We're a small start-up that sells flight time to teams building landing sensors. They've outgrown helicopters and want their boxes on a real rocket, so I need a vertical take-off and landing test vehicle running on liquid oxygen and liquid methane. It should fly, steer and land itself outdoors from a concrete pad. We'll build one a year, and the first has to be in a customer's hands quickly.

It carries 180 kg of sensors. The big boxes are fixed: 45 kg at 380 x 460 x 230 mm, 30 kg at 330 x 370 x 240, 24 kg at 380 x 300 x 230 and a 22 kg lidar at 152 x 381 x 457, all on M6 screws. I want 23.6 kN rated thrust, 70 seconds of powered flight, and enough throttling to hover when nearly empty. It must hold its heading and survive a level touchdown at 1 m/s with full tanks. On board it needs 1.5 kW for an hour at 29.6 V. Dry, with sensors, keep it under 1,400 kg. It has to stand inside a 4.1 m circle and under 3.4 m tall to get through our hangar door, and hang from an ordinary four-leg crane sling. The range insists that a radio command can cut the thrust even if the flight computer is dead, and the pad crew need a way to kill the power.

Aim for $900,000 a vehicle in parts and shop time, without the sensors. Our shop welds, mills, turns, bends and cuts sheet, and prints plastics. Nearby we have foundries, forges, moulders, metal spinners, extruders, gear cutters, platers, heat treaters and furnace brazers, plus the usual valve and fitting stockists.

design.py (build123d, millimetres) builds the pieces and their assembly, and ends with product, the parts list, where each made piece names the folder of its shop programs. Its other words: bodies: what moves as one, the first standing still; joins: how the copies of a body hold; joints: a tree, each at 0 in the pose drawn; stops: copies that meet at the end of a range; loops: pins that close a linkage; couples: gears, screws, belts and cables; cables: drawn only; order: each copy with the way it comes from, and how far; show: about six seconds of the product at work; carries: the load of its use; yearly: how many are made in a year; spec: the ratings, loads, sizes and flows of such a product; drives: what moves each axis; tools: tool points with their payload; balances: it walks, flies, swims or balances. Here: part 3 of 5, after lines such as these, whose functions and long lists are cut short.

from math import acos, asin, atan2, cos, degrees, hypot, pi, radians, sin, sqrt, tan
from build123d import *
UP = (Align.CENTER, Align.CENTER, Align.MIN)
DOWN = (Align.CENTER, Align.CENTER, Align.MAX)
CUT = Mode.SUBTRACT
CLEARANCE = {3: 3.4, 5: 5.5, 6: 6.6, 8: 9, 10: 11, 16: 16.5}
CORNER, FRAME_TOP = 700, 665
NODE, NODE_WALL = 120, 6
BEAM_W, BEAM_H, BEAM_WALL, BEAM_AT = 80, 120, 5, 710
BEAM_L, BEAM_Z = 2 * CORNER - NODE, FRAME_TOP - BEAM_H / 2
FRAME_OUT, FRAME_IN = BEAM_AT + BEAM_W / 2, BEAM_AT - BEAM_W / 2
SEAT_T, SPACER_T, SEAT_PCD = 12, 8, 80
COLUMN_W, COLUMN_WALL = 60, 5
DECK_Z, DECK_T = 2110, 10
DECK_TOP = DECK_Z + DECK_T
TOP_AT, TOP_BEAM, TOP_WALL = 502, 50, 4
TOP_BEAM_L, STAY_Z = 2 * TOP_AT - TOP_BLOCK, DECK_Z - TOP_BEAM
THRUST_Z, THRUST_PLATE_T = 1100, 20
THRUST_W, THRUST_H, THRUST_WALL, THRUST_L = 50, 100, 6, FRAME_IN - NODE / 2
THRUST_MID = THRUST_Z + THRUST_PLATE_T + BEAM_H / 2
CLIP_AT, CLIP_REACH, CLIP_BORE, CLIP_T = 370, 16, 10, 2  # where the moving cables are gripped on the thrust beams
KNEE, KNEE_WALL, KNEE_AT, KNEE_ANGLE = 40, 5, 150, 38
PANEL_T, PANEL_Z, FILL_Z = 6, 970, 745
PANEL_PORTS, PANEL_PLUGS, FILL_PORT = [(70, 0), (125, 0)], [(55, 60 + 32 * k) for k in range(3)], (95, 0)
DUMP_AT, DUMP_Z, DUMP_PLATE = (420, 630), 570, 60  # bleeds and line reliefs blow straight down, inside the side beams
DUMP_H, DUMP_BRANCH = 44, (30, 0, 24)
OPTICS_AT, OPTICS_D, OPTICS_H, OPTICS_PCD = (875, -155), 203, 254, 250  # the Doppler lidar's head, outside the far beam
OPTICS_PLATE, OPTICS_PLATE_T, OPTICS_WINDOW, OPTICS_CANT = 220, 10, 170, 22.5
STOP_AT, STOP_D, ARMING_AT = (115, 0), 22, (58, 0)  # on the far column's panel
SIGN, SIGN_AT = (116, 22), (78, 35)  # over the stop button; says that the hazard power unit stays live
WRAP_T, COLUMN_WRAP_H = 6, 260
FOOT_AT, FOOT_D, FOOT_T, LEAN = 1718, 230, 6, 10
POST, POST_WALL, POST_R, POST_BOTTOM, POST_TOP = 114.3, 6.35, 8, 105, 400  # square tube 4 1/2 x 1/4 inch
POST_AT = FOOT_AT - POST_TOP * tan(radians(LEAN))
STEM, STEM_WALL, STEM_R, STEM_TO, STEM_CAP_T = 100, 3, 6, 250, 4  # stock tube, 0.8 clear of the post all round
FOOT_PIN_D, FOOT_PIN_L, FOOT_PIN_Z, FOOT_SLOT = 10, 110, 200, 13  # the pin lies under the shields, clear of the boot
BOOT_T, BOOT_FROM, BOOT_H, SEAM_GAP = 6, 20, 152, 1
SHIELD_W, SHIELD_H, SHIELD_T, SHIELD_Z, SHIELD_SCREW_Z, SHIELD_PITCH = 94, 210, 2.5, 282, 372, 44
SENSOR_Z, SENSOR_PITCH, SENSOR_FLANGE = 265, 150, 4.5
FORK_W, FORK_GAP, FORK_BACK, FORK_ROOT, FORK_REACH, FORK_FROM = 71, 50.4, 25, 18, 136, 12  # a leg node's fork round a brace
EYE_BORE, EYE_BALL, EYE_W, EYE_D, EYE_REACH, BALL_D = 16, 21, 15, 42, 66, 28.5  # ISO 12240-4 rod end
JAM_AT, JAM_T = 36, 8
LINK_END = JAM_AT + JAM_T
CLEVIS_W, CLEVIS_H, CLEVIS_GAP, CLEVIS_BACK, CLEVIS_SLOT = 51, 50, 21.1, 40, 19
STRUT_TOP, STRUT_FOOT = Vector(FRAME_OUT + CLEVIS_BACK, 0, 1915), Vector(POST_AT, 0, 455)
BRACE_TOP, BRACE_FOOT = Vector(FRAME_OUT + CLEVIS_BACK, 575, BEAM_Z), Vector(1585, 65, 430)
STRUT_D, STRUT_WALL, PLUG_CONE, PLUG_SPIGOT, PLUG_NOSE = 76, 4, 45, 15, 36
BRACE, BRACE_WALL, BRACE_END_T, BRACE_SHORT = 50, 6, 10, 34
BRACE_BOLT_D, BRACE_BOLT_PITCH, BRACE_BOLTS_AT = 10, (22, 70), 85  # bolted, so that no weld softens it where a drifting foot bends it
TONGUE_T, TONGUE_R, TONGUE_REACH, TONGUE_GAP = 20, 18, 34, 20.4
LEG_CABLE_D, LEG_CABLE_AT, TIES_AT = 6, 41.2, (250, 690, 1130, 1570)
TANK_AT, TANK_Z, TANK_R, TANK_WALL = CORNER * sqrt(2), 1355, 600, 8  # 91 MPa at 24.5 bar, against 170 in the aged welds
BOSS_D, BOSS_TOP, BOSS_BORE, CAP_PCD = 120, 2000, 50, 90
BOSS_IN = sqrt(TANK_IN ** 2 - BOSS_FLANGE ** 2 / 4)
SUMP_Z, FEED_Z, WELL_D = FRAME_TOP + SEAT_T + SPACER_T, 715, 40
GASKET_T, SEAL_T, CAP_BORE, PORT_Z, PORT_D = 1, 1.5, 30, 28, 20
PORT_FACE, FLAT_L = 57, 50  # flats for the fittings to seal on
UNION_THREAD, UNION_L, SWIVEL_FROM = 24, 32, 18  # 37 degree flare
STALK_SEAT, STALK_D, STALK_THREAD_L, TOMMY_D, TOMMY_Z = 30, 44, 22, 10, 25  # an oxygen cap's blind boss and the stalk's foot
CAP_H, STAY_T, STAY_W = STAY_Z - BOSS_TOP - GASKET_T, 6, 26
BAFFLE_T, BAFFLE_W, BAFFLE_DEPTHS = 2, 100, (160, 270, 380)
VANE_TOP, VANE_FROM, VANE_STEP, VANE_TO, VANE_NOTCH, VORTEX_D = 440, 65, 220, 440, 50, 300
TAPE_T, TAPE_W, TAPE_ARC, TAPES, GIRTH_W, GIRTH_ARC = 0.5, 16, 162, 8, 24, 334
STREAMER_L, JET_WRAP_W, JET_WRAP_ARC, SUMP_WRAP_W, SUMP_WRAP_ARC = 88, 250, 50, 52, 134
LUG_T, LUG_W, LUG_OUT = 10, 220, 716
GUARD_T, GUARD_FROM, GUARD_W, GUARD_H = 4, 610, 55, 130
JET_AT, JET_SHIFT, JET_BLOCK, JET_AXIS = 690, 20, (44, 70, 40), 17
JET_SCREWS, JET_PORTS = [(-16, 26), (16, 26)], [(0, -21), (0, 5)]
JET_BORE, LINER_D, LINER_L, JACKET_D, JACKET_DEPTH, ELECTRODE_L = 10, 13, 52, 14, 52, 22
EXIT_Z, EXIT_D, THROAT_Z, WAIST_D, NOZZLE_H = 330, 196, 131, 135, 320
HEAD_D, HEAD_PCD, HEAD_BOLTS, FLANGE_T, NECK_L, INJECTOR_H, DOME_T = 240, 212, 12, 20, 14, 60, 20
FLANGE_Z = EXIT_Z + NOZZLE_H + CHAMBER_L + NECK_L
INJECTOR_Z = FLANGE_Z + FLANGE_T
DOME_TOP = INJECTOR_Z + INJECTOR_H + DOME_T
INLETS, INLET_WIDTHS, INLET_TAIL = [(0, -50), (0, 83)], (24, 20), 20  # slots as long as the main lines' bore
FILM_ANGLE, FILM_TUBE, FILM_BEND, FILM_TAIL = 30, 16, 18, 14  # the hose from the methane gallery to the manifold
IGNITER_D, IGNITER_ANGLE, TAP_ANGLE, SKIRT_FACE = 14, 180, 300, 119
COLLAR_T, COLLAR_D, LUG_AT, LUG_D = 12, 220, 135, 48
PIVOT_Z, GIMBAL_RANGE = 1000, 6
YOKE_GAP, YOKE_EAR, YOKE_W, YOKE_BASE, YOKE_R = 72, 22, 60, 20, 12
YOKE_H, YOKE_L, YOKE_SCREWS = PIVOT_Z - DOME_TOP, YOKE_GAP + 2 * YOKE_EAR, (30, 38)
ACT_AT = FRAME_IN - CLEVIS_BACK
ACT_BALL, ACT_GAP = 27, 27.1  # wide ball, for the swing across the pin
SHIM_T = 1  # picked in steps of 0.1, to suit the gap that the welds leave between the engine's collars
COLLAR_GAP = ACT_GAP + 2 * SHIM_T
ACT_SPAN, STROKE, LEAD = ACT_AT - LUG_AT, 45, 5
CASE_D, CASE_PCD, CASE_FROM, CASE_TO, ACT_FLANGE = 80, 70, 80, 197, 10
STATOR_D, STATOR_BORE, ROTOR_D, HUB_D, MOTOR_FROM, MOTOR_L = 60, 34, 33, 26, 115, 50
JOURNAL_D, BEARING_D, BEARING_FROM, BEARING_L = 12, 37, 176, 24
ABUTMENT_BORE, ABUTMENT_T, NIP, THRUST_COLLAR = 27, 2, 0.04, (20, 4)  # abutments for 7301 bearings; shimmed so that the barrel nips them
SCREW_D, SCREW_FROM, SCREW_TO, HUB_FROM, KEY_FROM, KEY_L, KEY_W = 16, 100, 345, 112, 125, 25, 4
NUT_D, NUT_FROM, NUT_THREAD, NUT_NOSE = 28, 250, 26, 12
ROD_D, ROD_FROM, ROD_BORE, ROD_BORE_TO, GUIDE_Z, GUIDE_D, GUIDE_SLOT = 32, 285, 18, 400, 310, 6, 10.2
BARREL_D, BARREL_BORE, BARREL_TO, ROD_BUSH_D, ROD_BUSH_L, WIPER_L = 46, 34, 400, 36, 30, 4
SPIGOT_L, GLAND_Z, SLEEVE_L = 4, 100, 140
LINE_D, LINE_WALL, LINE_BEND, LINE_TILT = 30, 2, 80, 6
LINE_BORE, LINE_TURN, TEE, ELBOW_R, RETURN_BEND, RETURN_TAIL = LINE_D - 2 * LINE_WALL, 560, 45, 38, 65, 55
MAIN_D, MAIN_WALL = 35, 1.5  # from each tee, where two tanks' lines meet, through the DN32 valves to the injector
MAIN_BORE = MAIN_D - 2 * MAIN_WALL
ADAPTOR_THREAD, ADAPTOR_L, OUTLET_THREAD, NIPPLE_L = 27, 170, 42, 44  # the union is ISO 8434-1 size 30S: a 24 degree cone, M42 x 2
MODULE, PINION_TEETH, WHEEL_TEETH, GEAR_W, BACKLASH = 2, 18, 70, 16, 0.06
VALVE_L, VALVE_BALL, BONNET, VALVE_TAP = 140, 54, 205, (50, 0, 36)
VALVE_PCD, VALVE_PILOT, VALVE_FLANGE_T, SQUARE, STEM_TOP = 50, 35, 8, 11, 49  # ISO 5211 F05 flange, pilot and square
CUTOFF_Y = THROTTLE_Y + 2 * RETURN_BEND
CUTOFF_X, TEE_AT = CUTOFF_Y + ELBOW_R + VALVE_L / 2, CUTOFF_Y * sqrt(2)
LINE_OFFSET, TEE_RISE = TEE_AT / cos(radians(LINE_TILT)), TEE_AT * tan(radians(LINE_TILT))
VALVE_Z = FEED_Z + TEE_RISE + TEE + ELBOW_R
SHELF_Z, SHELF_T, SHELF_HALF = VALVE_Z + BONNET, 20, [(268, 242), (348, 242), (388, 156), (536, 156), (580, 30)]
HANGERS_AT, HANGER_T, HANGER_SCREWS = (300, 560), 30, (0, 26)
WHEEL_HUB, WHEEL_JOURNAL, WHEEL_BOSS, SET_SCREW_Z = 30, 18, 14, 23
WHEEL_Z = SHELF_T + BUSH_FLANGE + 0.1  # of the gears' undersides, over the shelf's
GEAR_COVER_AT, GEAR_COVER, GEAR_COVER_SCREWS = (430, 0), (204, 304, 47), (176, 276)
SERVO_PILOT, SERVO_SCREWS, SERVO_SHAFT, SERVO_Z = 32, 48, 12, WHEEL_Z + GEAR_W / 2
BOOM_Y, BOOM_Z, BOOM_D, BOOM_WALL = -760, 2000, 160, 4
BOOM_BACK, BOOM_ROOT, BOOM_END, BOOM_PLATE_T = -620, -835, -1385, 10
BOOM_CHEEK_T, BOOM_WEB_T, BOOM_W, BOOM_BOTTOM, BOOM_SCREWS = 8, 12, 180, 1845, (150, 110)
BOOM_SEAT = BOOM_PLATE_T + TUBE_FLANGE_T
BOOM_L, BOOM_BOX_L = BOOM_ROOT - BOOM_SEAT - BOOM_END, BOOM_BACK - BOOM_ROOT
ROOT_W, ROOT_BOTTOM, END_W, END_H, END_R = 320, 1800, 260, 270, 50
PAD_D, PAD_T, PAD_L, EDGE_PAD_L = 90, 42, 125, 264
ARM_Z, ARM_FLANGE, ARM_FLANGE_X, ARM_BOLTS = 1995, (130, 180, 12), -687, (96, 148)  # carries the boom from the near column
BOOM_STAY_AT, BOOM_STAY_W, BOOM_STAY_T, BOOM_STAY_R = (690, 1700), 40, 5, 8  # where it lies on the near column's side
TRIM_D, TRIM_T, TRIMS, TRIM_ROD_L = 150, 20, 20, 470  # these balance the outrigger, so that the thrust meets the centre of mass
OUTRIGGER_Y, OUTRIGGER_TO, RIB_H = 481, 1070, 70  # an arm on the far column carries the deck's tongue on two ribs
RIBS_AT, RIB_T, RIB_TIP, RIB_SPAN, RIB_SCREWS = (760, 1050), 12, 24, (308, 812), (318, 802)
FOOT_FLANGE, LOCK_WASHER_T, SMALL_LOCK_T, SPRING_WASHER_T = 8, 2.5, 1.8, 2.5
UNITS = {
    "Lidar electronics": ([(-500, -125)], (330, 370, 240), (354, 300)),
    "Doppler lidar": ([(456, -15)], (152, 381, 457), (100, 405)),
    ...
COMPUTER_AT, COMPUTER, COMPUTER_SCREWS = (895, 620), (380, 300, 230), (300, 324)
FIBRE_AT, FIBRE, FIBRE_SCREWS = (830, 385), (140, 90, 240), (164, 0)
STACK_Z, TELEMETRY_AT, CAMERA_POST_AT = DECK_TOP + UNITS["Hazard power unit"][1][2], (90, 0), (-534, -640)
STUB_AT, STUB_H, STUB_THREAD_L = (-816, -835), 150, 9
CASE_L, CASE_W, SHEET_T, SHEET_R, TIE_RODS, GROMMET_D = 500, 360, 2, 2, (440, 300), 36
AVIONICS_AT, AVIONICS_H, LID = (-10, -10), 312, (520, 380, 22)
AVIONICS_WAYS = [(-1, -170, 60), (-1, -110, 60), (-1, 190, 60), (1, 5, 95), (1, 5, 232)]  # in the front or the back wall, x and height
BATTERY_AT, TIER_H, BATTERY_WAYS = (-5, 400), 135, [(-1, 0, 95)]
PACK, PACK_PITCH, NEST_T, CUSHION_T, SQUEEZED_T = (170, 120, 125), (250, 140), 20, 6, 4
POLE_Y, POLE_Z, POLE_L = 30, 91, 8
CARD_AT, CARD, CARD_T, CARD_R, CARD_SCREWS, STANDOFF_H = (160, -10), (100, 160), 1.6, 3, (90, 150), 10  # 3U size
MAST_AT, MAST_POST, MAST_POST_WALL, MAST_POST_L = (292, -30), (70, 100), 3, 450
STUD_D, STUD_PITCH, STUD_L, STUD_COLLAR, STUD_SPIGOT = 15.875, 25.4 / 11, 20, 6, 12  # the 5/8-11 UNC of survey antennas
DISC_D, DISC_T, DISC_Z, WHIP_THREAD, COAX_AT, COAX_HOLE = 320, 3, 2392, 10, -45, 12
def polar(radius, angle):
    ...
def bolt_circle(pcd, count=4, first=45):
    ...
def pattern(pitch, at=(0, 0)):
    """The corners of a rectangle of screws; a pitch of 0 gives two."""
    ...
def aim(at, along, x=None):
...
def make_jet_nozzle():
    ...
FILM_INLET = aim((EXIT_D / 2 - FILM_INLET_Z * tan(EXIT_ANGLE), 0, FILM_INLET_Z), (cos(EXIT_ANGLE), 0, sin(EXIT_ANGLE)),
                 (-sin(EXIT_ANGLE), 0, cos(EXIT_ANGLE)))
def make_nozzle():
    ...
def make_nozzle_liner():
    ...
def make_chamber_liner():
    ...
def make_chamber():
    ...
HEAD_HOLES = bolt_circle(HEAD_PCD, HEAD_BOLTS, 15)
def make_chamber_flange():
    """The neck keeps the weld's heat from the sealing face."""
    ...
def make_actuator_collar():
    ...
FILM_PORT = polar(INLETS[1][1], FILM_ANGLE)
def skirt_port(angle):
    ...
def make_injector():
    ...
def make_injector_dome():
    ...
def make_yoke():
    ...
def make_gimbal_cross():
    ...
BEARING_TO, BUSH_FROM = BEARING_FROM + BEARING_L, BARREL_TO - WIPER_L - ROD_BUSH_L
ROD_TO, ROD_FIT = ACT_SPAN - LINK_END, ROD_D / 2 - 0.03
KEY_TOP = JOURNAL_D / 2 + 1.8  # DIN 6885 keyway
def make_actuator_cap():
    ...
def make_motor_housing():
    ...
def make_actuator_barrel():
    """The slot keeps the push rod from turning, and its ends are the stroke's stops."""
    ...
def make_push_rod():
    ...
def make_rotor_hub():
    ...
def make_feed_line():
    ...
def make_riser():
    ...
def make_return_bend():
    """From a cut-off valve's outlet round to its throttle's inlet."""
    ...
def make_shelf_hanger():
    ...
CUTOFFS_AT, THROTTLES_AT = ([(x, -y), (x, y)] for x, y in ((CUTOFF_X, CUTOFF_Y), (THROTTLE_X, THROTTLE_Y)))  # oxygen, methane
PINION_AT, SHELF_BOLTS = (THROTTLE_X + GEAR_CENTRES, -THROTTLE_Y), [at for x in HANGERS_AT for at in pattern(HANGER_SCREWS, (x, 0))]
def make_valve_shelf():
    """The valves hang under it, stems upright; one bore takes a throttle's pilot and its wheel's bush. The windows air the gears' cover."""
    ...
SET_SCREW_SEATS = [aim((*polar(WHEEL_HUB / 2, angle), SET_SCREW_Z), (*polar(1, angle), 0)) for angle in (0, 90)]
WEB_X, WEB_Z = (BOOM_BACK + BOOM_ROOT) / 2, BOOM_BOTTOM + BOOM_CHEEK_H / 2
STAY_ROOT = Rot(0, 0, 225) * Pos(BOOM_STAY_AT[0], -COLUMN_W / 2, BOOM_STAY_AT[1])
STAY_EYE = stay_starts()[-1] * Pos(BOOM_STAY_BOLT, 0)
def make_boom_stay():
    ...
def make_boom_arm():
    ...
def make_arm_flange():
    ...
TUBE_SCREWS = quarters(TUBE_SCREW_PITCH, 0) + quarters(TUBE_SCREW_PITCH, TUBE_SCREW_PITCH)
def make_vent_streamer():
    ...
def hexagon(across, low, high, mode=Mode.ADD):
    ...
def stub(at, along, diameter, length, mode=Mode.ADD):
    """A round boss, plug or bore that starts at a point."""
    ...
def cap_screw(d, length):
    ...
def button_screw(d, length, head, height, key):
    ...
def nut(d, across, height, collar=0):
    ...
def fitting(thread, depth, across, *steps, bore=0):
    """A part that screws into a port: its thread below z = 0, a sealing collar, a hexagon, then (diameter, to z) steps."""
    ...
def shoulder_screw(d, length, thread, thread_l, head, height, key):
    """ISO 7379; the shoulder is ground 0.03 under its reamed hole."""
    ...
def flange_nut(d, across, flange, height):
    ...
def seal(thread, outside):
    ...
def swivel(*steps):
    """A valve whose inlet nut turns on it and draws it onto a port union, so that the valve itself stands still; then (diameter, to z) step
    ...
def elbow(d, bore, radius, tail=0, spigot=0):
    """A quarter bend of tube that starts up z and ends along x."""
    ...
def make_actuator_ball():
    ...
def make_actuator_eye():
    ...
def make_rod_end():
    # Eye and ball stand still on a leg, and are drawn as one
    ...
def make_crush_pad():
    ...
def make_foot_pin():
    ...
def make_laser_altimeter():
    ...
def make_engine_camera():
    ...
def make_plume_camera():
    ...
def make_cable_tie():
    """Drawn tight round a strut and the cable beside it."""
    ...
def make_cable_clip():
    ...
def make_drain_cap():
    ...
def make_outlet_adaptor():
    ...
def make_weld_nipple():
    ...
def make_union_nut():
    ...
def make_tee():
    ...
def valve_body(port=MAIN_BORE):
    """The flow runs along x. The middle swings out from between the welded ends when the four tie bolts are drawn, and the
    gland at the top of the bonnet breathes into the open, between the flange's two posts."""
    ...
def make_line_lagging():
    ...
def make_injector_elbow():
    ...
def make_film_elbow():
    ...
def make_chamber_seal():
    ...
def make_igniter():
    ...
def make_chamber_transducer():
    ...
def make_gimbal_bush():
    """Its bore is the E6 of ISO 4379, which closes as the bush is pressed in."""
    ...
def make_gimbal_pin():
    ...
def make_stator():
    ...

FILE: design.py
def make_rotor():
    return rod((ROTOR_D, MOTOR_FROM, MOTOR_FROM + MOTOR_L), bore=HUB_D)


def make_bearing_outer():
    return rod((BEARING_D, BEARING_FROM, BEARING_TO), bore=24.6)


def make_bearing_inner():
    return rod((24.4, BEARING_FROM, BEARING_TO), bore=JOURNAL_D)


def make_ball_screw():
    with BuildPart() as piece:
        collar_to = BEARING_TO + THRUST_COLLAR[1]
        add(rod((JOURNAL_D, SCREW_FROM, BEARING_TO), (THRUST_COLLAR[0], BEARING_TO, collar_to), (SCREW_D, collar_to, SCREW_TO)))
        with Locations((KEY_TOP - KEY_W - 0.1, 0, KEY_FROM)):
            Box(KEY_W, KEY_W, KEY_L, align=(Align.MIN, Align.CENTER, Align.MIN), mode=CUT)
    return piece.part


def make_key():
    with BuildPart() as piece:
        with Locations((KEY_TOP - KEY_W - 0.1, 0, KEY_FROM)):
            Box(KEY_W, KEY_W, KEY_L, align=(Align.MIN, Align.CENTER, Align.MIN))
    return piece.part


def make_ball_nut():
    return rod((NUT_D, NUT_FROM, ROD_FROM), (NUT_THREAD, ROD_FROM, ROD_FROM + NUT_NOSE), bore=SCREW_D + 0.2)


def make_encoder_head():
    return rod((44, CASE_FROM + SPIGOT_L, SCREW_FROM - 4))


def make_encoder_magnet():
    return rod((10, SCREW_FROM - 3, SCREW_FROM))


def make_rod_bush():
    return rod((ROD_BUSH_D + 0.08, BUSH_FROM, BUSH_FROM + ROD_BUSH_L), bore=ROD_D + 0.02)


def make_rod_wiper():
    return rod((ROD_BUSH_D + 0.2, BARREL_TO - WIPER_L, BARREL_TO), bore=ROD_D - 0.3)


def make_barrel_sleeve():
    return rod((BARREL_D + 5, GUIDE_Z - SLEEVE_L / 2, GUIDE_Z + SLEEVE_L / 2), bore=BARREL_D - 0.6)


def make_cable_gland():
    with BuildPart() as piece:
        add(rod((16, -8, 0), (15, 0, 5.5), (21, 5.5, 20), (17, 20, 25)))
        hexagon(19, 0, 3.5)
        Hole(10 / 2)
    return piece.part


def make_vent_valve():
    with BuildPart() as piece:
        add(swivel((24, 60), (50, 130), (26, 150), (36, 172)))
        for d, length in ((24, 110), (8, 172)):
            stub((0, 0, 95), (1, 0, 0), d, length)
        stub((105, 0, 95), (1, 0, 0), 64, 55)
        stub((50, 0, 95), (1, 0, 0), 46, 12)
        stub((161, 0, 95), (1, 0, 0), 15, 11)  # knob of the dust cap, over which a streamer is buttoned
    return piece.part


def make_relief_valve():
    with BuildPart() as piece:
        add(fitting(PORT_D, 16, 32, (38, 60), (46, 75), (34, 125), (20, 150), (10, 172)))
        stub((0, 0, 42), (1, 0, 0), 26, 36)  # burst disc
    return piece.part


def make_burst_disc():
    return fitting(PORT_D, 20, 27, (22, 40), (56, 62), (30, 90))


def make_pressurant_tee():
    with BuildPart() as piece:
        add(swivel((24, 70), (16, 90)))
        stub((0, 0, 55), (1, 0, 0), 22, 78)  # ullage pressure transducer
    return piece.part


def make_hand_valve():
    with BuildPart() as piece:
        add(swivel((22, 45), (42, 105), (20, 130)))
        stub((0, 0, 75), (1, 0, 0), 20, 56)
        stub((0, 0, 75), (1, 0, 0), 8, 70)
        stub((70, 0, 75), (1, 0, 0), 14, 6)  # the wheel's nut
    return piece.part


def make_hand_wheel():
    with BuildPart() as piece:
        Torus(42, 6)
        Cylinder(11, 14)
        with PolarLocations(24, 4):
            Box(34, 8, 5)
        Hole(8 / 2)
    return piece.part


def make_jet_valve():
    return fitting(8, 10, 17, (25, 72), (12, 90))


def make_spark_plug():
    with BuildPart() as piece:
        add(fitting(10, 9, 16, (10, 36), (14, 52)))
        Cylinder(6 / 2, ELECTRODE_L, align=DOWN)
    return piece.part


def make_port_union():
    return fitting(PORT_D, 20, 27, (UNION_THREAD, UNION_L), bore=14)


def coupling(cap, nose):
    """Each fluid has a nose of its own size, so that no ground hose goes onto another's."""
    return fitting(PORT_D, 26, 32, (cap, 48), (nose, 54))


def make_stop_button():
    return rod((STOP_D - 2, -45, -16), (STOP_D, -16, 0), (30, 0, 10))


def make_stop_head():
    with BuildPart() as piece:
        add(rod((20, 10, 18), (40, 18, 30)))
        fillet(piece.edges().sort_by(Axis.Z)[-1], 6)
    return piece.part


def make_live_sign():
    return plate(*SIGN, 1, 2)


def make_arming_plug():
    with BuildPart() as piece:
        add(rod((26, 6, 30), (16, 30, 44)))
        Cylinder(20 / 2, 18, align=UP, mode=CUT)
    return piece.part


def make_panel_plug():
    return rod((16, -14, 0), (24, 0, 4), (20, 4, 18))


def grommet(hole, wall):
    return rod((hole + 2, -wall - 3, -wall), (hole, -wall, 0), (hole + 6, 0, 3), bore=hole - 6)


def make_end_pad():
    with BuildPart() as piece:
        with BuildSketch():
            RectangleRounded(END_W + 2 * PAD_T, END_H + 2 * PAD_T, END_R + PAD_T)
            RectangleRounded(END_W, END_H, END_R, mode=CUT)
        extrude(amount=PAD_L)
        fillet(piece.edges().filter_by(Plane.XY), 18)
    return piece.part


def edge_pad(length):
    """Slit foam sleeve on a plate's edge; the slit opens toward +x."""
    with BuildPart() as piece:
        Cylinder(PAD_D / 2, length)
        fillet(piece.edges().filter_by(GeomType.CIRCLE), 12)
        Box(PAD_D, BOOM_PLATE_T, length, align=(Align.MIN, Align.CENTER, Align.CENTER), mode=CUT)
    return piece.part


def equipment(size, screws, plugs=(), seams=(), taps=()):
    """A boxed unit on flanges, with (point, direction) plugs, lid seams at given heights and tapped (size, place) holes on top."""
    width, depth, height = size
    with BuildPart() as piece:
        add(plate(width, depth, height, 5))
        for z in seams:
            with BuildSketch(Plane.XY.offset(z)):
                Rectangle(width, depth)
                RectangleRounded(width - 4, depth - 4, 3, mode=CUT)
            extrude(amount=3, mode=CUT)
        add(plate(max(width, screws[0] + 22), max(depth, screws[1] + 22), FOOT_FLANGE, 5, [(CLEARANCE[6], pattern(screws))]))
        for at, along in plugs:
            stub(at, along, 22, PLUG_L)
        for d, (x, y) in taps:
            stub((x, y, height), (0, 0, -1), d, 18, CUT)
    return piece.part


PLUG_L = 18
LEFT, RIGHT, FRONT, BACK, ABOVE, BELOW = (-1, 0, 0), (1, 0, 0), (0, -1, 0), (0, 1, 0), (0, 0, 1), (0, 0, -1)


def make_lidar_electronics():
    width, depth, height = UNITS["Lidar electronics"][1]
    plugs = [((x, depth / 2, z), BACK) for x in (-120, -50, 20, 90) for z in (45, 95, 145, 195)]
    plugs += [((-135, -depth / 2, z), FRONT) for z in (50, 105, 190)]
    with BuildPart() as piece:
        add(equipment(*UNITS["Lidar electronics"][1:], plugs))
        with Locations((0, -depth / 2, 125), (0, -depth / 2, 215)):
            Box(width, 4, 3, mode=CUT)
        with Locations((95, -depth / 2, 175), (105, -depth / 2, 85)):
            Box(70, 8, 28, mode=CUT)  # displays
        with Locations((20, -depth / 2, 32)):
            with GridLocations(12, 0, 22, 1):
                Box(6, 12, 32, mode=CUT)  # vents
        with BuildSketch(Plane.XY.offset(100)):  # handle
            with Locations((-25, -depth / 2)):
                RectangleRounded(126, 70, 14)
                RectangleRounded(106, 50, 5, mode=CUT)
        extrude(amount=10)
    return piece.part


def make_doppler_lidar():
    width, depth, height = UNITS["Doppler lidar"][1]
    plugs = [((-width / 2, y, z), LEFT) for y, z in ((-150, 60), (-150, 150), (-150, 370))]
    plugs += [((0, -60, height), ABOVE), ((20, depth / 2, 150), BACK)]
    with BuildPart() as piece:
        add(equipment(*UNITS["Doppler lidar"][1:], plugs, (25, height - 45)))
        for x, z in pattern((width - 32, height - 70), (0, height / 2 + 15)):  # the front panel's screws
            stub((x, -depth / 2, z), FRONT, 11, 4)
    return piece.part


def make_hazard_power_unit():
    (x0, y0), (width, depth, height) = UNITS["Hazard power unit"][0][0], UNITS["Hazard power unit"][1]
    taps = [(6, (x - x0, y - y0)) for x, y in pattern(COMPUTER_SCREWS, COMPUTER_AT) + pattern(FIBRE_SCREWS, FIBRE_AT)]
    plugs = [((width / 2, y, z), RIGHT) for y in (-130, -50, 30) for z in (70, 160)] + [((-width / 2, -120, 70), LEFT)]
    with BuildPart() as piece:
        add(equipment(*UNITS["Hazard power unit"][1:], plugs, (30,), taps))
        for x, z in [*((40 * k, 44) for k in range(-4, 5)), *((30 * k - 60, 170) for k in range(3))]:  # the front panel's screws
            stub((x, -depth / 2, z), FRONT, 9, 3)
    return piece.part


def make_hazard_computer():
    plugs = [((COMPUTER[0] / 2, y, z), RIGHT) for y in (-110, -40, 30) for z in (90, 180)] + [((-COMPUTER[0] / 2, -90, 60), LEFT)]
    return equipment(COMPUTER, COMPUTER_SCREWS, plugs, (COMPUTER[2] - 15,), [(12, TELEMETRY_AT)])


def make_fibre_box():
    with BuildPart() as piece:
        add(equipment(FIBRE, FIBRE_SCREWS, [((x, -FIBRE[1] / 2, 40), FRONT) for x in (-40, 40)]))
        with Locations((0, 0, FIBRE[2] - 30)):
            add(plate(FIBRE[0] + 8, FIBRE[1] + 8, 30, 6))  # lid
    return piece.part


def make_doppler_head():
    """Three telescopes look down and outward through the bracket's window."""
    with BuildPart() as piece:
        add(plate(OPTICS_PLATE - 10, OPTICS_PLATE - 10, FOOT_FLANGE, 10, [(CLEARANCE[6], bolt_circle(OPTICS_PCD))]))
        add(rod((OPTICS_D, 0, OPTICS_H), (22, OPTICS_H, OPTICS_H + PLUG_L)))
        with Locations(*(Rot(0, 0, angle) * Pos(42, 0, 14) * Rot(0, 180 - OPTICS_CANT, 0) for angle in (0, 120, 240))):
            Cylinder(56 / 2, 36, align=UP)
            with Locations((0, 0, 36)):
                Hole(50 / 2, 3)
    return piece.part


def make_inertial_navigator():
    width, depth, height = UNITS["Inertial navigator"][1]
    return equipment(*UNITS["Inertial navigator"][1:], [((x, -depth / 2, 70), FRONT) for x in (-70, 0, 70)], (height - 14,))


def make_termination_receiver():
    return equipment(*UNITS["Termination receiver"][1:], [((x, 30, 40), BACK) for x in (-25, 0, 25)], (72,))


def make_telemetry_radio():
    return equipment(*UNITS["Telemetry radio"][1:], [((x, 35, 21), BACK) for x in (-40, 40)])


def make_flight_computer():
    return equipment(*UNITS["Flight computer"][1:], [((x, y, 150), ABOVE) for x in (-50, 0, 50) for y in (-45, 45)], (135,))


def make_servo_drive():
    return equipment(*UNITS["Servo drive"][1:], [((x, 0, 110), ABOVE) for x in (-18, 18)], (95,))


def make_bus_contactor():
    return equipment(*UNITS["Bus contactor"][1:], [((x, 0, 40), ABOVE) for x in (-12, 12)])


def make_sensor_contactor():
    return equipment(*UNITS["Sensor contactor"][1:], [((x, 0, 40), ABOVE) for x in (-12, 12)])


def make_cutoff_relay():
    return equipment(*UNITS["Cutoff relay"][1:], [((0, y, 40), ABOVE) for y in (-12, 12)])


FUSE_PLUGS = (42, 14, -14, -42)  # avionics and actuator bus in, then out


def make_fuse_box():
    return equipment(*UNITS["Fuse box"][1:], [((x, 0, 110), ABOVE) for x in FUSE_PLUGS], (95,))


def make_battery():
    with BuildPart() as piece:
        add(plate(*PACK, 6))
        for y in (POLE_Y, -POLE_Y):
            stub((PACK[0] / 2, y, POLE_Z), RIGHT, 12, POLE_L)
    return piece.part


def make_standoff():
    return nut(3, 5.5, STANDOFF_H).fuse(rod((3, -6, 3)))


def make_satellite_antenna():
    with BuildPart() as piece:
        with BuildSketch(Plane.XZ):
            with BuildLine():
                Polyline((0, 52), (0, STUD_L + 2), (STUD_D / 2, STUD_L + 2), (STUD_D / 2, 0), (24, 0), (74, 20), (80, 28))
                ThreePointArc((80, 28), (77, 37), (68, 43))
                ThreePointArc((68, 43), (34, 50), (0, 52))
            make_face()
        revolve(axis=Axis.Z)
    return piece.part


def make_whip():
    return rod((WHIP_THREAD, -18, 0), (26, 0, 14), (12, 14, 36), (3, 36, 420))


def make_telemetry_antenna():
    with BuildPart() as piece:
        add(rod((12, -14, 0), (70, 0, 160), (26, 160, 195), (4, 195, 260), (9, 260, 310), (3, 310, 455)))
        for k in range(4):
            stub((0, 0, 166), (*polar(1, 25 + 90 * k), 0), 7, 125)
    return piece.part


def make_stub_antenna():
    return rod((10, -STUB_THREAD_L, 0), (24, 0, 22), (12, 22, STUB_H))


def make_patch_antenna():
    with BuildPart() as piece:
        add(rod((10, -DECK_T, 0), (30, 0, 8), (16, 8, 160)))
        with Locations((0, 0, 160)):
            Box(110, 60, 10, align=UP)
    return piece.part


# Places

LEGS = [Rot(0, 0, 45 + 90 * k) for k in range(4)]  # far, left, near, right
SIDES = [Rot(0, 0, 90 * k) for k in range(4)]  # methane, oxygen, methane, oxygen
BAY, NEAR = LEGS[0], LEGS[2]
TANKS = [side * Pos(TANK_AT, 0, TANK_Z) for side in SIDES]
HALVES = [tank * Rot(turn, 0, 0) for tank in TANKS for turn in (180, 0)]
CAPS = [side * Pos(TANK_AT, 0, BOSS_TOP + GASKET_T) for side in SIDES]
CAP_TOPS = [cap * Pos(0, 0, CAP_H) for cap in CAPS]
JETS = [tank * place for tank in TANKS[::2] for place in JET_PLACES]
POSTS = [leg * Pos(FOOT_AT, 0, 0) * Rot(0, -LEAN, 0) for leg in LEGS]
LEG_NODES = [leg * Pos(POST_AT, 0, POST_TOP) for leg in LEGS]
STRUT_FORKS = [leg * Pos(STRUT_TOP) for leg in LEGS]
BRACE_FORKS = [leg * Pos(BRACE_TOP.X, side * BRACE_TOP.Y, BRACE_TOP.Z) * brace_side(side) for leg in LEGS for side in (1, -1)]
STRUT_PAIRS = [(top, node * STRUT_FORK) for top, node in zip(STRUT_FORKS, LEG_NODES)]
BRACE_FEET = [leg * Pos(BRACE_FOOT.X, side * BRACE_FOOT.Y, BRACE_FOOT.Z) for leg in LEGS for side in (1, -1)]
FORKS = [fork for pair in STRUT_PAIRS for fork in pair] + BRACE_FORKS  # both ends of four struts, then the tops of eight braces


def point(place, x=0, y=0, z=0):
    return (place * Pos(x, y, z)).position


def way(place, direction=ABOVE):
    return point(place, *direction) - point(place)


def link_end(fork, other):
    """An eye in a fork, with z toward the link's other end."""
    along = (other.position - fork.position).normalized()
    return aim(fork.position, along, way(fork, BACK).cross(along))


def port(cap, angle, roll=0):
    """A tank cap's side port, on its seal: z outward, x up before it is rolled."""
    return cap * aim((*polar(PORT_FACE + SEAL_T, angle), PORT_Z), (*polar(1, angle), 0), ABOVE) * Rot(0, 0, roll)


def on_face(place, points, z=0):
    return [place * Pos(x, y, z) for x, y in points]


def raised(places, z):
    return [place * Pos(0, 0, z) for place in places]


def on_deck(points, z=0):
    return on_face(Pos(0, 0, DECK_TOP), points, z)


ENDS = [link_end(*pair[::order]) for pair in STRUT_PAIRS for order in (1, -1)]
BRACE_EYES = list(map(link_end, BRACE_FORKS, BRACE_FEET))
BRACES = raised(BRACE_EYES, TONGUE_REACH + BRACE_END_T)
BRACE_BOLTS = [node * hole * aim((0, side * FORK_W / 2, 0), (0, side, 0))
               for node in LEG_NODES for holes, side in zip(FORK_HOLES, (1, -1)) for hole in holes]
BRACE_NUTS = [bolt * aim((0, 0, -FORK_W), BELOW) for bolt in BRACE_BOLTS]
ACTUATORS = [BAY * Rot(0, 0, turn) * aim((-ACT_AT, 0, BEAM_Z), RIGHT, BACK) for turn in (0, -90)]  # pitch, yaw
ACT_FORKS = [BAY * Rot(0, 0, turn) * Pos(-ACT_AT, 0, BEAM_Z) * Rot(90, 0, 0) for turn in (0, -90)]
ACT_ENDS = [actuator * end for actuator in ACTUATORS for end in (Location(), Pos(0, 0, ACT_SPAN) * Rot(0, 180, 0))]
PINS = [fork * aim((0, CLEVIS_W / 2, 0), BACK) for fork in FORKS + ACT_FORKS]
PINS += [end * aim((0, COLLAR_GAP / 2 + COLLAR_T, 0), BACK) for end in ACT_ENDS[1::2]]  # the last two go through the engine's collars
PIN_NUTS = [pin * aim((0, 0, -CLEVIS_W), BELOW) for pin in PINS[:-2]] + [pin * aim((0, 0, -COLLAR_GAP - 2 * COLLAR_T), BELOW) for pin in PINS[-2:]]
SHIMS = [end * aim((0, side * ACT_BALL / 2, 0), (0, side, 0)) for end in ACT_ENDS[1::2] for side in (1, -1)]
YOKES = [BAY * Pos(0, 0, THRUST_Z) * Rot(0, 0, 90) * Rot(180, 0, 0), BAY * Pos(0, 0, DOME_TOP)]
TRUNNIONS = [BAY * aim((0, 0, PIVOT_Z), direction) for direction in (BACK, FRONT, RIGHT, LEFT)]
INJECTOR = BAY * Pos(0, 0, INJECTOR_Z)
ELBOWS = [BAY * Pos(x, y, DOME_TOP) * Rot(0, 0, turn) for (x, y), turn in zip(INLETS, (-90, 90))]
NOZZLE = BAY * Rot(0, 0, FILM_ANGLE) * Pos(0, 0, EXIT_Z)
FILM_ELBOWS = [BAY * Pos(*FILM_PORT, DOME_TOP) * Rot(0, 0, FILM_ANGLE), NOZZLE * FILM_INLET]
IGNITER, CHAMBER_TAP = (INJECTOR * skirt_port(angle) * Pos(0, 0, SEAL_T) for angle in (IGNITER_ANGLE, TAP_ANGLE))
OUTLETS = [side * aim((TANK_AT - PORT_FACE - SEAL_T, 0, FEED_Z), LEFT, BACK) for side in SIDES]
UNIONS = raised(OUTLETS, ADAPTOR_L)
FEED_LINES = [side * Pos(0, 0, FEED_Z) * Rot(tilt, 0, 0)
              for side, tilt in zip(SIDES, (LINE_TILT, 180 + LINE_TILT, 180 - LINE_TILT, -LINE_TILT))]

TEES = [Pos(TEE_AT, 0, FEED_Z - TEE_RISE) * Rot(0, 0, 90), Pos(0, TEE_AT, FEED_Z + TEE_RISE)]  # oxygen, methane
SHELF = BAY * Pos(0, 0, SHELF_Z)
SHELF_TOP = SHELF * Pos(0, 0, SHELF_T)
CUTOFF_VALVES = on_face(BAY, CUTOFFS_AT, VALVE_Z)
THROTTLES = [valve * Rot(0, 0, 180) for valve in on_face(BAY, THROTTLES_AT, VALVE_Z)]
VALVES = CUTOFF_VALVES + THROTTLES
VALVE_TAPS = [valve * Pos(VALVE_TAP) * Pos(0, 0, SEAL_T) for valve in VALVES]
LINE_RELIEFS = [tap * Rot(0, 0, turn) for tap, turn in zip(VALVE_TAPS, (0, 180))]
DUMPS = [BAY * Pos(DUMP_AT[0], side * DUMP_AT[1], DUMP_Z) * Rot(0, 0, -90 * side) for side in (-1, 1)]  # oxygen, methane
BLEEDS = raised(DUMPS, DUMP_H + SEAL_T)
LAGGINGS = [line * aim((TEE + 20, LINE_OFFSET, 0), RIGHT) for line in FEED_LINES]
OPTICS = BAY * Pos(*OPTICS_AT, FRAME_TOP + OPTICS_PLATE_T)
VALVE_BOLTS = [valve * aim((x, y, BONNET - VALVE_FLANGE_T), BELOW) for valve in VALVES for x, y in bolt_circle(VALVE_PCD)]
RETURNS = [valve * Pos(VALVE_L / 2, 0) * Rot(turn, 0, 0) for valve, turn in zip(CUTOFF_VALVES, (0, 180))]
CUTOFFS = on_face(SHELF_TOP, CUTOFFS_AT)
WHEELS = [wheel * Rot(0, 0, turn) for wheel, turn in zip(on_face(SHELF, THROTTLES_AT, WHEEL_Z), (0, 90))]
SET_SCREWS = [wheel * seat * Pos(0, 0, 10 + (SQUARE - 0.03 - WHEEL_HUB) / 2) for wheel in WHEELS for seat in SET_SCREW_SEATS]
WHEEL_ENCODER = WHEELS[0] * aim((0, 0, STEM_TOP - WHEEL_Z + SCREW_FROM), BELOW)
SERVO = SHELF * aim((*PINION_AT, 0), BELOW, BACK)
PINION = SERVO * Pos(0, 0, -SERVO_Z)
PINION_FIXING = PINION * aim((0, 0, -GEAR_W / 2 - 1.2), BELOW)
COVER_POSTS = on_face(SHELF_TOP, pattern(GEAR_COVER_SCREWS, GEAR_COVER_AT))
SAFETY_PANEL = BAY * aim((FRAME_OUT, 0, PANEL_Z), RIGHT, BACK)
STOP = SAFETY_PANEL * Pos(*STOP_AT, PANEL_T)
PANEL = NEAR * aim((FRAME_OUT, 0, PANEL_Z), RIGHT, BACK)
FILL_BRACKETS = [leg * aim((FRAME_OUT, 0, FILL_Z), RIGHT, FRONT) for leg in LEGS[1::2]]
COUPLINGS = on_face(PANEL, PANEL_PORTS, PANEL_T) + [bracket * Pos(*FILL_PORT, PANEL_T) for bracket in FILL_BRACKETS]
LEG_SENSORS = [POSTS[2] * aim((POST / 2, 0, SENSOR_Z), RIGHT, BACK),
               *(POSTS[k] * aim((-POST / 2, 0, SENSOR_Z), LEFT, FRONT) for k in (3, 1))]
SHIELDS = [post * aim((0, side * POST / 2, SHIELD_Z), (0, side, 0), (-side, 0, 0)) for post in POSTS for side in (1, -1)]
DRAIN_PORTS = [side * aim((TANK_AT + PORT_FACE + SEAL_T, 0, FEED_Z), RIGHT, BACK) for side in SIDES]
WIRED_STRUTS = {k: ENDS[2 * k] * Rot(0, 0, turn) for k, turn in ((2, 0), (3, 180), (1, 0))}  # near, right, left; the cable lies on +y
VENTS = [port(CAPS[0], 0), port(CAPS[1], -90, -90), port(CAPS[2], 0, 90), port(CAPS[3], -90, -90)]
RELIEFS = [CAP_TOPS[0] * Pos(0, 0, SEAL_T), port(CAPS[1], 90), CAP_TOPS[2] * Pos(0, 0, SEAL_T), port(CAPS[3], 90)]
BURST_DISCS = [port(cap, 90) for cap in CAPS[::2]]
GAS_TEES = [port(cap, 180) for cap in CAPS]
HAND_VALVES = [port(cap, angle, -90) for cap, angle in zip(CAPS, (-90, 0, -90, 0))]  # each tank can be vented with no power
PORT_UNIONS = VENTS + GAS_TEES + HAND_VALVES
CAP_PORTS = PORT_UNIONS + RELIEFS + BURST_DISCS
STREAMERS = [VENTS[3] * aim((160, 0, 95), RIGHT, BELOW), VENTS[2] * aim((160, 0, 95), RIGHT, ABOVE)]
BOOM_BOX = Pos(WEB_X, BOOM_Y, WEB_Z)
BOOM = aim((BOOM_ROOT, BOOM_Y, BOOM_Z), LEFT, FRONT)
AVIONICS = Pos(*AVIONICS_AT, DECK_TOP)
TIERS = [Pos(*BATTERY_AT, DECK_TOP + k * (TIER_H + SHEET_T)) for k in range(2)]
PACKS = [tier * Pos(x, y, SQUEEZED_T) * Rot(0, 0, 180 * (x > 0)) for tier in TIERS for x, y in pattern(PACK_PITCH)]
STAY_BOLTS = [bolt for top in CAP_TOPS for bolt in on_face(top, STAY_ENDS, STAY_T)]
HEAD_SEATS = on_face(BAY, HEAD_HOLES, DOME_TOP)
YOKE_SEATS = [screw for yoke in YOKES for screw in on_face(yoke, pattern(YOKE_SCREWS), YOKE_BASE)]
SEAT_BOLTS = [side * aim((TANK_AT + x, y, FRAME_TOP), BELOW) for side in SIDES for x, y in bolt_circle(SEAT_PCD)]
CAP_BOLTS = [bolt for top in CAP_TOPS for bolt in on_face(top, bolt_circle(CAP_PCD), STAY_T)]
FLANGE = aim((ARM_FLANGE_X, BOOM_Y + BOOM_W / 2, ARM_Z), BACK, RIGHT)
FLANGE_BOLTS = [*on_face(FLANGE, pattern(ARM_BOLTS), ARM_FLANGE[2]), STAY_ROOT * STAY_EYE * aim((0, -BOOM_STAY_T, 0), FRONT)]
BOOM_SEATS = on_face(BOOM, TUBE_SCREWS, BOOM_SEAT)
TRIM_NUTS = [BOOM * Rot(180, 0, 0), BOOM * Pos(0, 0, BOOM_SEAT + TRIMS * TRIM_T)]
COVER = BOOM * Pos(0, 0, BOOM_SEAT + BOOM_L + BOOM_PLATE_T)
STALKS = raised(CAP_TOPS[1::2], STALK_SEAT)
JET_MOUTHS = [jet * aim((0, JET_BLOCK[1] / 2, JET_AXIS), BACK) for jet in JETS]
JET_VALVES = [valve for jet in JETS for valve in on_face(jet, JET_PORTS, JET_BLOCK[2] + SEAL_T)]
SOCKETS = on_face(PANEL, PANEL_PLUGS, PANEL_T) + on_face(SAFETY_PANEL, [ARMING_AT], PANEL_T)
CLIPS = [LEGS[k] * aim((CLIP_AT, side * THRUST_W / 2, THRUST_MID), (0, side, 0), RIGHT) for k, side in ((2, -1), (1, 1), (2, 1))]
NODE_WRAPS = [leg * aim((CORNER + NODE / 2, side * CORNER, BEAM_Z), RIGHT, BACK) for leg in LEGS for side in (1, -1)]
COLUMN_WRAPS = [NEAR * Pos(0, 0, FRAME_TOP + COLUMN_WRAP_H / 2 + 2) * face
                for face in (aim((FRAME_OUT, 0, 0), RIGHT, BACK), aim((BEAM_AT + 4, COLUMN_W / 2, 0), BACK, LEFT),
                             aim((BEAM_AT + 4, -COLUMN_W / 2, 0), FRONT, RIGHT))]
SUMP_WRAPS = [side * Pos(TANK_AT, 0, SUMP_Z + SUMP_WRAP_W / 2 + 1) * Rot(0, 0, turn - SUMP_WRAP_ARC / 2) for side in SIDES for turn in (90, -90)]
SENSOR_FIXINGS = [screw for sensor in LEG_SENSORS for screw in on_face(sensor, pattern((0, SENSOR_PITCH)), SENSOR_FLANGE)]
GROMMETS = [case * aim((x, wall * CASE_W / 2, z), (0, wall, 0))
            for case, ways in ((AVIONICS, AVIONICS_WAYS), *((tier, BATTERY_WAYS) for tier in TIERS)) for wall, x, z in ways]
FRAME_NODES = [*(BAY * Pos(x, y, FRAME_TOP - BEAM_H) for x, y in quarters(CORNER, -CORNER)), BAY * Pos(0, 0, THRUST_Z + THRUST_PLATE_T)]
SHIELD_FIXINGS = [shield * Pos(x, z - SHIELD_Z, SHIELD_T) for shield in SHIELDS for x, z in SHIELD_SCREWS]
VANES = [tank * side * Rot(0, 0, 45) * aim((0, BAFFLE_T / 2, 0), FRONT, RIGHT) for tank in TANKS for side in SIDES]
SEAMS = [tank * Rot(0, 0, 360 * (k + 0.5) / TAPES) * Rot(90, 0, 0) * Rot(0, 0, -TAPE_ARC / 2) for tank in TANKS for k in range(TAPES)]
JET_GUARDS = [tank * aim((GUARD_FROM + GUARD_W / 2, side * LUG_W / 2, 0), (0, side, 0), RIGHT) for tank in TANKS[::2] for side in (1, -1)]
ACT_FIXINGS = [actuator * aim((x, y, z), direction) for actuator in ACTUATORS
               for z, direction in ((CASE_FROM - ACT_FLANGE, BELOW), (CASE_TO + ACT_FLANGE, ABOVE)) for x, y in bolt_circle(CASE_PCD)]
MAST_TOP = FOOT_FLANGE + MAST_POST_L
UNIT_SCREWS = on_deck(sum(UNIT_HOLES.values(), []) + MAST_HOLES, FOOT_FLANGE) + on_face(
    Pos(0, 0, STACK_Z), pattern(COMPUTER_SCREWS, COMPUTER_AT) + pattern(FIBRE_SCREWS, FIBRE_AT), FOOT_FLANGE)
TIE_TOPS = on_deck(AVIONICS_RODS, AVIONICS_H + SHEET_T) + on_deck(BATTERY_RODS, 2 * TIER_H + SHEET_T)


def copies(piece, places):
    return [place * piece for place in places]


if __name__ == "__main__":
    assembly = Compound(children=[
        *copies(make_frame_node(), FRAME_NODES),  # Frame node
        *copies(make_lower_beam(), [leg * aim((BEAM_AT, 0, BEAM_Z), BACK, ABOVE) for leg in LEGS]),  # Lower beam
        *copies(make_seat_plate(), [BAY * Pos(x, y, FRAME_TOP) for x, y in quarters(CORNER, -CORNER)]),  # Seat plate
        *copies(make_column(), [leg * Pos(BEAM_AT, 0, FRAME_TOP) for leg in LEGS]),  # Column
        *copies(make_thrust_beam(), [leg * aim((NODE / 2, 0, THRUST_MID), RIGHT, ABOVE) for leg in LEGS]),  # Thrust beam
        BAY * Pos(0, 0, THRUST_Z) * make_thrust_plate(),  # Thrust plate-1
        BAY * Pos(0, 0, THRUST_MID + BEAM_H / 2) * make_node_cap(),  # Node cap-1
        *copies(make_knee(), [leg * Pos(KNEE_AT, 0, THRUST_MID + THRUST_H / 2) * Rot(0, KNEE_ANGLE, 0) for leg in LEGS]),  # Knee
        *copies(make_top_node(), [side * Pos(TOP_AT, TOP_AT, STAY_Z) for side in SIDES]),  # Top node
        *copies(make_top_beam(), [side * aim((TOP_AT, 0, STAY_Z + TOP_BEAM / 2), BACK, ABOVE) for side in SIDES]),  # Top beam
        *copies(make_strut_clevis(), STRUT_FORKS),  # Strut clevis
        *copies(make_actuator_clevis(), ACT_FORKS),  # Actuator clevis
        *copies(make_brace_clevis(), BRACE_FORKS),  # Brace clevis
        *copies(make_shelf_hanger(), [SHELF_TOP * Pos(x, 0) for x in HANGERS_AT]),  # Shelf hanger
        *copies(make_node_wrap(), NODE_WRAPS),  # Node wrap
        *copies(make_column_wrap(), COLUMN_WRAPS),  # Column wrap
        *copies(make_cable_clip(), CLIPS),  # Cable clip
        *copies(cap_screw(5, 8), raised(CLIPS, CLIP_T)),  # Clip screw
        PANEL * make_umbilical_panel(),  # Umbilical panel-1
        *copies(make_fill_bracket(), FILL_BRACKETS),  # Fill bracket
        *copies(make_dump_bracket(), raised(DUMPS, -PANEL_T)),  # Dump bracket
        OPTICS * Pos(0, 0, -OPTICS_PLATE_T) * make_optics_bracket(),  # Optics bracket-1
        OPTICS * make_doppler_head(),  # Doppler head-1
        *copies(cap_screw(6, 20), on_face(OPTICS, bolt_circle(OPTICS_PCD), FOOT_FLANGE)),  # Optics screw
        SAFETY_PANEL * make_safety_panel(),  # Safety panel-1
        STOP * make_stop_button(),  # Stop button-1
        STOP * make_stop_head(),  # Stop head-1
        STOP * Pos(0, 0, -PANEL_T - 4) * nut(STOP_D, 27, 4),  # Stop nut-1
        SOCKETS[3] * make_arming_plug(),  # Arming plug-1
        SAFETY_PANEL * Pos(*SIGN_AT, PANEL_T) * make_live_sign(),  # Live sign-1
        *copies(coupling(46, 40), COUPLINGS[:2]),  # Helium coupling
        COUPLINGS[2] * coupling(46, 34),  # Methane coupling-1
        COUPLINGS[3] * coupling(52, 46),  # Oxygen coupling-1
        *copies(make_panel_plug(), SOCKETS[:3]),  # Umbilical socket
        SOCKETS[3] * make_panel_plug(),  # Arming socket-1
        *copies(nut(PORT_D, 30, 10), raised(COUPLINGS + DUMPS, -PANEL_T - 10)),  # Coupling nut
        *copies(nut(16, 24, 8), raised(SOCKETS, -PANEL_T - 8)),  # Socket nut
        NEAR * aim((FRAME_OUT, 0, ARM_Z), RIGHT, BACK) * make_boom_arm(),  # Boom arm-1
        FLANGE * make_arm_flange(),  # Arm flange-1
        STAY_ROOT * make_boom_stay(),  # Boom stay-1
        aim((0, OUTRIGGER_Y, DECK_Z - RIB_H - THRUST_H / 2), RIGHT, BACK) * make_outrigger_arm(),  # Outrigger arm-1
        *copies(make_deck_rib(), [aim((x - RIB_T / 2, 0, DECK_Z), RIGHT, BACK) for x in RIBS_AT]),  # Deck rib

        *copies(make_strut(), [end * Pos(0, 0, LINK_END + PLUG_CONE) for end in ENDS[::2]]),  # Strut
        *copies(make_strut_plug(), raised(ENDS, LINK_END)),  # Strut plug
        *copies(make_brace(), BRACES),  # Brace
        *copies(make_brace_end(), raised(BRACE_EYES, TONGUE_REACH)),  # Brace end
        *copies(make_brace_eye(), [eye * aim((0, TONGUE_T / 2, 0), FRONT, RIGHT) for eye in BRACE_EYES]),  # Brace eye
        *copies(shoulder_screw(BRACE_BOLT_D, 70, 8, 13, 16, 7, 5), BRACE_BOLTS),  # Brace bolt
        *copies(flange_nut(8, 13, 17.9, 9.4), BRACE_NUTS),  # Brace nut
        *copies(make_rod_end(), ENDS),  # Rod end
        *copies(nut(16, 24, JAM_T), [end * Pos(0, 0, JAM_AT) for end in ENDS + ACT_ENDS]),  # Jam nut
        *copies(shoulder_screw(EYE_BORE, 50, 12, 18, 24, 11, 8), PINS),  # Clevis pin
        *copies(flange_nut(12, 18, 26, 13.1), PIN_NUTS),  # Pin nut
        *copies(make_leg_node(), LEG_NODES),  # Leg node
        *copies(make_post(), POSTS),  # Post
        *copies(make_crush_pad(), POSTS),  # Crush pad
        *copies(make_foot_stem(), POSTS),  # Foot stem
        *copies(make_stem_cap(), [post * Pos(0, 0, STEM_TO) for post in POSTS]),  # Stem cap
        *copies(make_foot_plate(), [leg * Pos(FOOT_AT, 0, 0) for leg in LEGS]),  # Foot plate
        *copies(make_foot_pin(), [post * aim((0, 0, FOOT_PIN_Z), BACK) for post in POSTS]),  # Foot pin
        *copies(make_foot_boot(), [post * Pos(0, 0, BOOT_FROM) for post in POSTS]),  # Foot boot
        *copies(make_post_shield(), SHIELDS),  # Post shield
        *copies(rod((9, 0, SMALL_LOCK_T), bore=5.4), [*SHIELD_FIXINGS, PINION_FIXING, *SENSOR_FIXINGS]),  # Small lock washer
        *copies(button_screw(5, 10, 9.5, 2.75, 3), raised(SHIELD_FIXINGS, SMALL_LOCK_T)),  # Shield screw
        *copies(make_cable_tie(), [strut * Pos(0, 0, z) for strut in WIRED_STRUTS.values() for z in TIES_AT]),  # Cable tie
        LEG_SENSORS[0] * make_laser_altimeter(),  # Laser altimeter-1
        LEG_SENSORS[1] * make_engine_camera(),  # Engine camera-1
        LEG_SENSORS[2] * make_plume_camera(),  # Plume camera-1
        *copies(cap_screw(5, 12), raised(SENSOR_FIXINGS, SMALL_LOCK_T)),  # Sensor screw

        *copies(make_hemisphere(), HALVES),  # Hemisphere
        *copies(make_backing_ring(), TANKS),  # Backing ring
        *copies(make_sump(), [side * Pos(TANK_AT, 0, SUMP_Z) for side in SIDES]),  # Sump
        *copies(make_top_boss(), [tank * Pos(0, 0, BOSS_IN) for tank in TANKS]),  # Top boss
        *copies(make_baffle_ring(), raised(TANKS, -BAFFLE_DEPTHS[0])),  # Baffle ring
        *copies(make_middle_baffle(), raised(TANKS, -BAFFLE_DEPTHS[1])),  # Middle baffle
        *copies(make_lower_baffle(), raised(TANKS, -BAFFLE_DEPTHS[2])),  # Lower baffle
        *copies(make_slosh_vane(), VANES),  # Slosh vane
        *copies(make_vortex_plate(), [tank * Pos(0, 0, -VANE_TOP) for tank in TANKS]),  # Vortex plate
        *copies(make_insulation_blanket(), HALVES),  # Insulation blanket
        *copies(make_seam_tape(), SEAMS),  # Seam tape
        *copies(make_girth_tape(), [tank * Rot(0, 0, turn - GIRTH_ARC / 2) for tank, turn in zip(TANKS, (180, 0, 180, 0))]),  # Girth tape
        TANKS[2] * Rot(0, 0, 181 - GIRTH_ARC / 2) * make_jet_line_wrap(),  # Jet line wrap-1
        *copies(make_sump_wrap(), SUMP_WRAPS),  # Sump wrap
        *copies(make_seat_spacer(), [side * Pos(TANK_AT, 0, FRAME_TOP + SEAT_T) for side in SIDES]),  # Seat spacer
        *copies(cap_screw(10, 40), raised(SEAT_BOLTS, SPRING_WASHER_T)),  # Seat bolt
        *copies(rod((23, 0, SPRING_WASHER_T), bore=10.5), SEAT_BOLTS + CAP_BOLTS + FLANGE_BOLTS),  # Spring washer
        *copies(make_cap_gasket(), [cap * Pos(0, 0, -GASKET_T) for cap in CAPS]),  # Cap gasket
        *copies(make_methane_cap(), CAPS[::2]),  # Methane cap
        *copies(make_oxygen_cap(), CAPS[1::2]),  # Oxygen cap
        *copies(make_tank_stay(), CAP_TOPS),  # Tank stay
        *copies(cap_screw(10, 90), raised(CAP_BOLTS, SPRING_WASHER_T)),  # Cap bolt
        *copies(rod((13.5, 0, LOCK_WASHER_T), bore=8.7), STAY_BOLTS + HEAD_SEATS + YOKE_SEATS + BOOM_SEATS),  # Lock washer
        *copies(cap_screw(8, 20), raised(STAY_BOLTS, LOCK_WASHER_T) + on_deck(BOOM_HOLES)),  # Stay bolt
        *copies(seal(PORT_D, 26), CAP_PORTS + DRAIN_PORTS),  # Port seal
        *copies(make_port_union(), PORT_UNIONS),  # Port union
        *copies(make_vent_valve(), VENTS),  # Vent valve
        *copies(make_relief_valve(), RELIEFS),  # Relief valve
        *copies(make_burst_disc(), BURST_DISCS),  # Burst disc
        *copies(make_pressurant_tee(), GAS_TEES),  # Pressurant tee
        *copies(make_hand_valve(), HAND_VALVES),  # Hand valve
        *copies(make_hand_wheel(), [valve * aim((63, 0, 75), RIGHT) for valve in HAND_VALVES]),  # Hand wheel
        *copies(make_vent_streamer(), STREAMERS),  # Vent streamer

        *copies(make_jet_lug(), [tank * Pos(0, 0, -LUG_T / 2) for tank in TANKS[::2]]),  # Jet lug
        *copies(make_jet_guard(), JET_GUARDS),  # Jet guard
        *copies(make_jet_block(), JETS),  # Jet block
        *copies(make_jet_nozzle(), raised(JET_MOUTHS, SEAL_T)),  # Jet nozzle
        *copies(seal(PORT_D, 26), raised(JET_MOUTHS, SEAL_T)),  # Sealing ring
        *copies(make_spark_plug(), [jet * aim((0, -JET_BLOCK[1] / 2, JET_AXIS), FRONT) for jet in JETS]),  # Spark plug
        *copies(make_jet_valve(), JET_VALVES),  # Jet valve
        *copies(seal(8, 14), JET_VALVES),  # Jet valve seal
        *copies(cap_screw(5, 50), [screw for jet in JETS for screw in on_face(jet, JET_SCREWS, JET_BLOCK[2])]),  # Jet screw

        NOZZLE * make_nozzle(),  # Nozzle-1
        Pos(0, 0, EXIT_Z + NOZZLE_H) * make_chamber(),  # Chamber-1
        *copies(make_actuator_collar(), [BAY * Pos(0, 0, BEAM_Z + z) for z in (COLLAR_GAP / 2, -COLLAR_GAP / 2 - COLLAR_T)]),  # Actuator collar
        *copies(rod((22, 0, SHIM_T), bore=EYE_BORE + 0.1), SHIMS),  # Collar shim
        BAY * Pos(0, 0, FLANGE_Z) * make_chamber_flange(),  # Chamber flange-1
        INJECTOR * make_chamber_seal(),  # Chamber seal-1
        NOZZLE * make_nozzle_liner(),  # Nozzle liner-1
        NOZZLE * make_chamber_liner(),  # Chamber liner-1
        *copies(make_film_elbow(), FILM_ELBOWS),  # Film elbow
        INJECTOR * make_injector(),  # Injector-1
        INJECTOR * Pos(0, 0, INJECTOR_H) * make_injector_dome(),  # Injector dome-1
        *copies(cap_screw(8, 100), raised(HEAD_SEATS, LOCK_WASHER_T)),  # Head bolt
        *copies(make_injector_elbow(), ELBOWS),  # Injector elbow
        *copies(seal(IGNITER_D, 20), [IGNITER, CHAMBER_TAP]),  # Skirt seal
        IGNITER * make_igniter(),  # Igniter-1
        CHAMBER_TAP * make_chamber_transducer(),  # Chamber transducer-1
        *copies(make_yoke(), YOKES),  # Yoke
        *copies(cap_screw(8, 35), raised(YOKE_SEATS, LOCK_WASHER_T)),  # Yoke screw
        BAY * Pos(0, 0, PIVOT_Z) * make_gimbal_cross(),  # Gimbal cross-1
        *copies(make_gimbal_bush(), TRUNNIONS),  # Gimbal bush
        *copies(make_gimbal_pin(), TRUNNIONS),  # Gimbal pin

        *copies(make_motor_housing(), ACTUATORS),  # Motor housing
        *copies(make_actuator_cap(), ACTUATORS),  # Actuator cap
        *copies(make_actuator_barrel(), ACTUATORS),  # Actuator barrel
        *copies(make_stator(), ACTUATORS),  # Gimbal stator
        *copies(make_rotor(), ACTUATORS),  # Gimbal rotor
        *copies(make_rotor_hub(), ACTUATORS),  # Rotor hub
        *copies(make_key(), ACTUATORS),  # Hub key
        *copies(nut(JOURNAL_D, 18, 6), [actuator * Pos(0, 0, HUB_FROM - 6) for actuator in ACTUATORS]),  # Hub nut
        *copies(make_bearing_outer(), ACTUATORS),  # Screw bearing outer
        *copies(make_bearing_inner(), ACTUATORS),  # Screw bearing inner
        *copies(rod((BEARING_D - 0.1, 0, ABUTMENT_T), bore=ABUTMENT_BORE), [actuator * Pos(0, 0, z) for actuator in ACTUATORS
                                                                            for z in (BEARING_FROM - ABUTMENT_T, BEARING_TO)]),  # Abutment ring
        *copies(make_ball_screw(), ACTUATORS),  # Ball screw
        *copies(make_ball_nut(), ACTUATORS),  # Ball nut
        *copies(make_push_rod(), ACTUATORS),  # Push rod
        *copies(make_rod_bush(), ACTUATORS),  # Rod bush
        *copies(make_rod_wiper(), ACTUATORS),  # Rod wiper
        *copies(make_barrel_sleeve(), ACTUATORS),  # Barrel sleeve
        *copies(make_encoder_head(), [*ACTUATORS, WHEEL_ENCODER]),  # Encoder head
        *copies(make_encoder_magnet(), [*ACTUATORS, WHEEL_ENCODER]),  # Encoder magnet
        *copies(cap_screw(GUIDE_D, 6), [actuator * aim((ROD_FIT, 0, GUIDE_Z), RIGHT) for actuator in ACTUATORS]),  # Guide screw
        *copies(cap_screw(5, 20), ACT_FIXINGS),  # Actuator screw
        *copies(make_cable_gland(), [actuator * aim((0, CASE_D / 2, GLAND_Z), BACK) for actuator in ACTUATORS]),  # Cable gland
        *copies(make_actuator_eye(), ACT_ENDS),  # Actuator eye
        *copies(make_actuator_ball(), ACT_ENDS),  # Actuator ball

        *copies(seal(ADAPTOR_THREAD, 33), OUTLETS),  # Outlet seal
        *copies(make_outlet_adaptor(), OUTLETS),  # Outlet adaptor
        *copies(make_weld_nipple(), UNIONS),  # Weld nipple
        *copies(make_union_nut(), UNIONS),  # Union nut
        *copies(make_drain_cap(), DRAIN_PORTS),  # Drain cap
        *copies(make_feed_line(), FEED_LINES),  # Feed line
        *copies(make_line_lagging(), LAGGINGS),  # Line lagging
        *copies(make_tee(), TEES),  # Feed tee
        Pos(TEE_AT, 0, FEED_Z - TEE_RISE + TEE) * make_riser(),  # Riser-1
        *copies(elbow(MAIN_D, MAIN_BORE, ELBOW_R), on_face(BAY, pattern((0, 2 * CUTOFF_Y), (CUTOFF_Y, 0)), VALVE_Z - ELBOW_R)),  # Line elbow
        *copies(make_return_bend(), RETURNS),  # Return bend
        SHELF * make_valve_shelf(),  # Valve shelf-1
        *copies(cap_screw(8, 35), [SHELF * aim((x, y, 0), BELOW) for x, y in SHELF_BOLTS]),  # Shelf bolt
        *copies(valve_body(), VALVES[:3]),  # Valve body
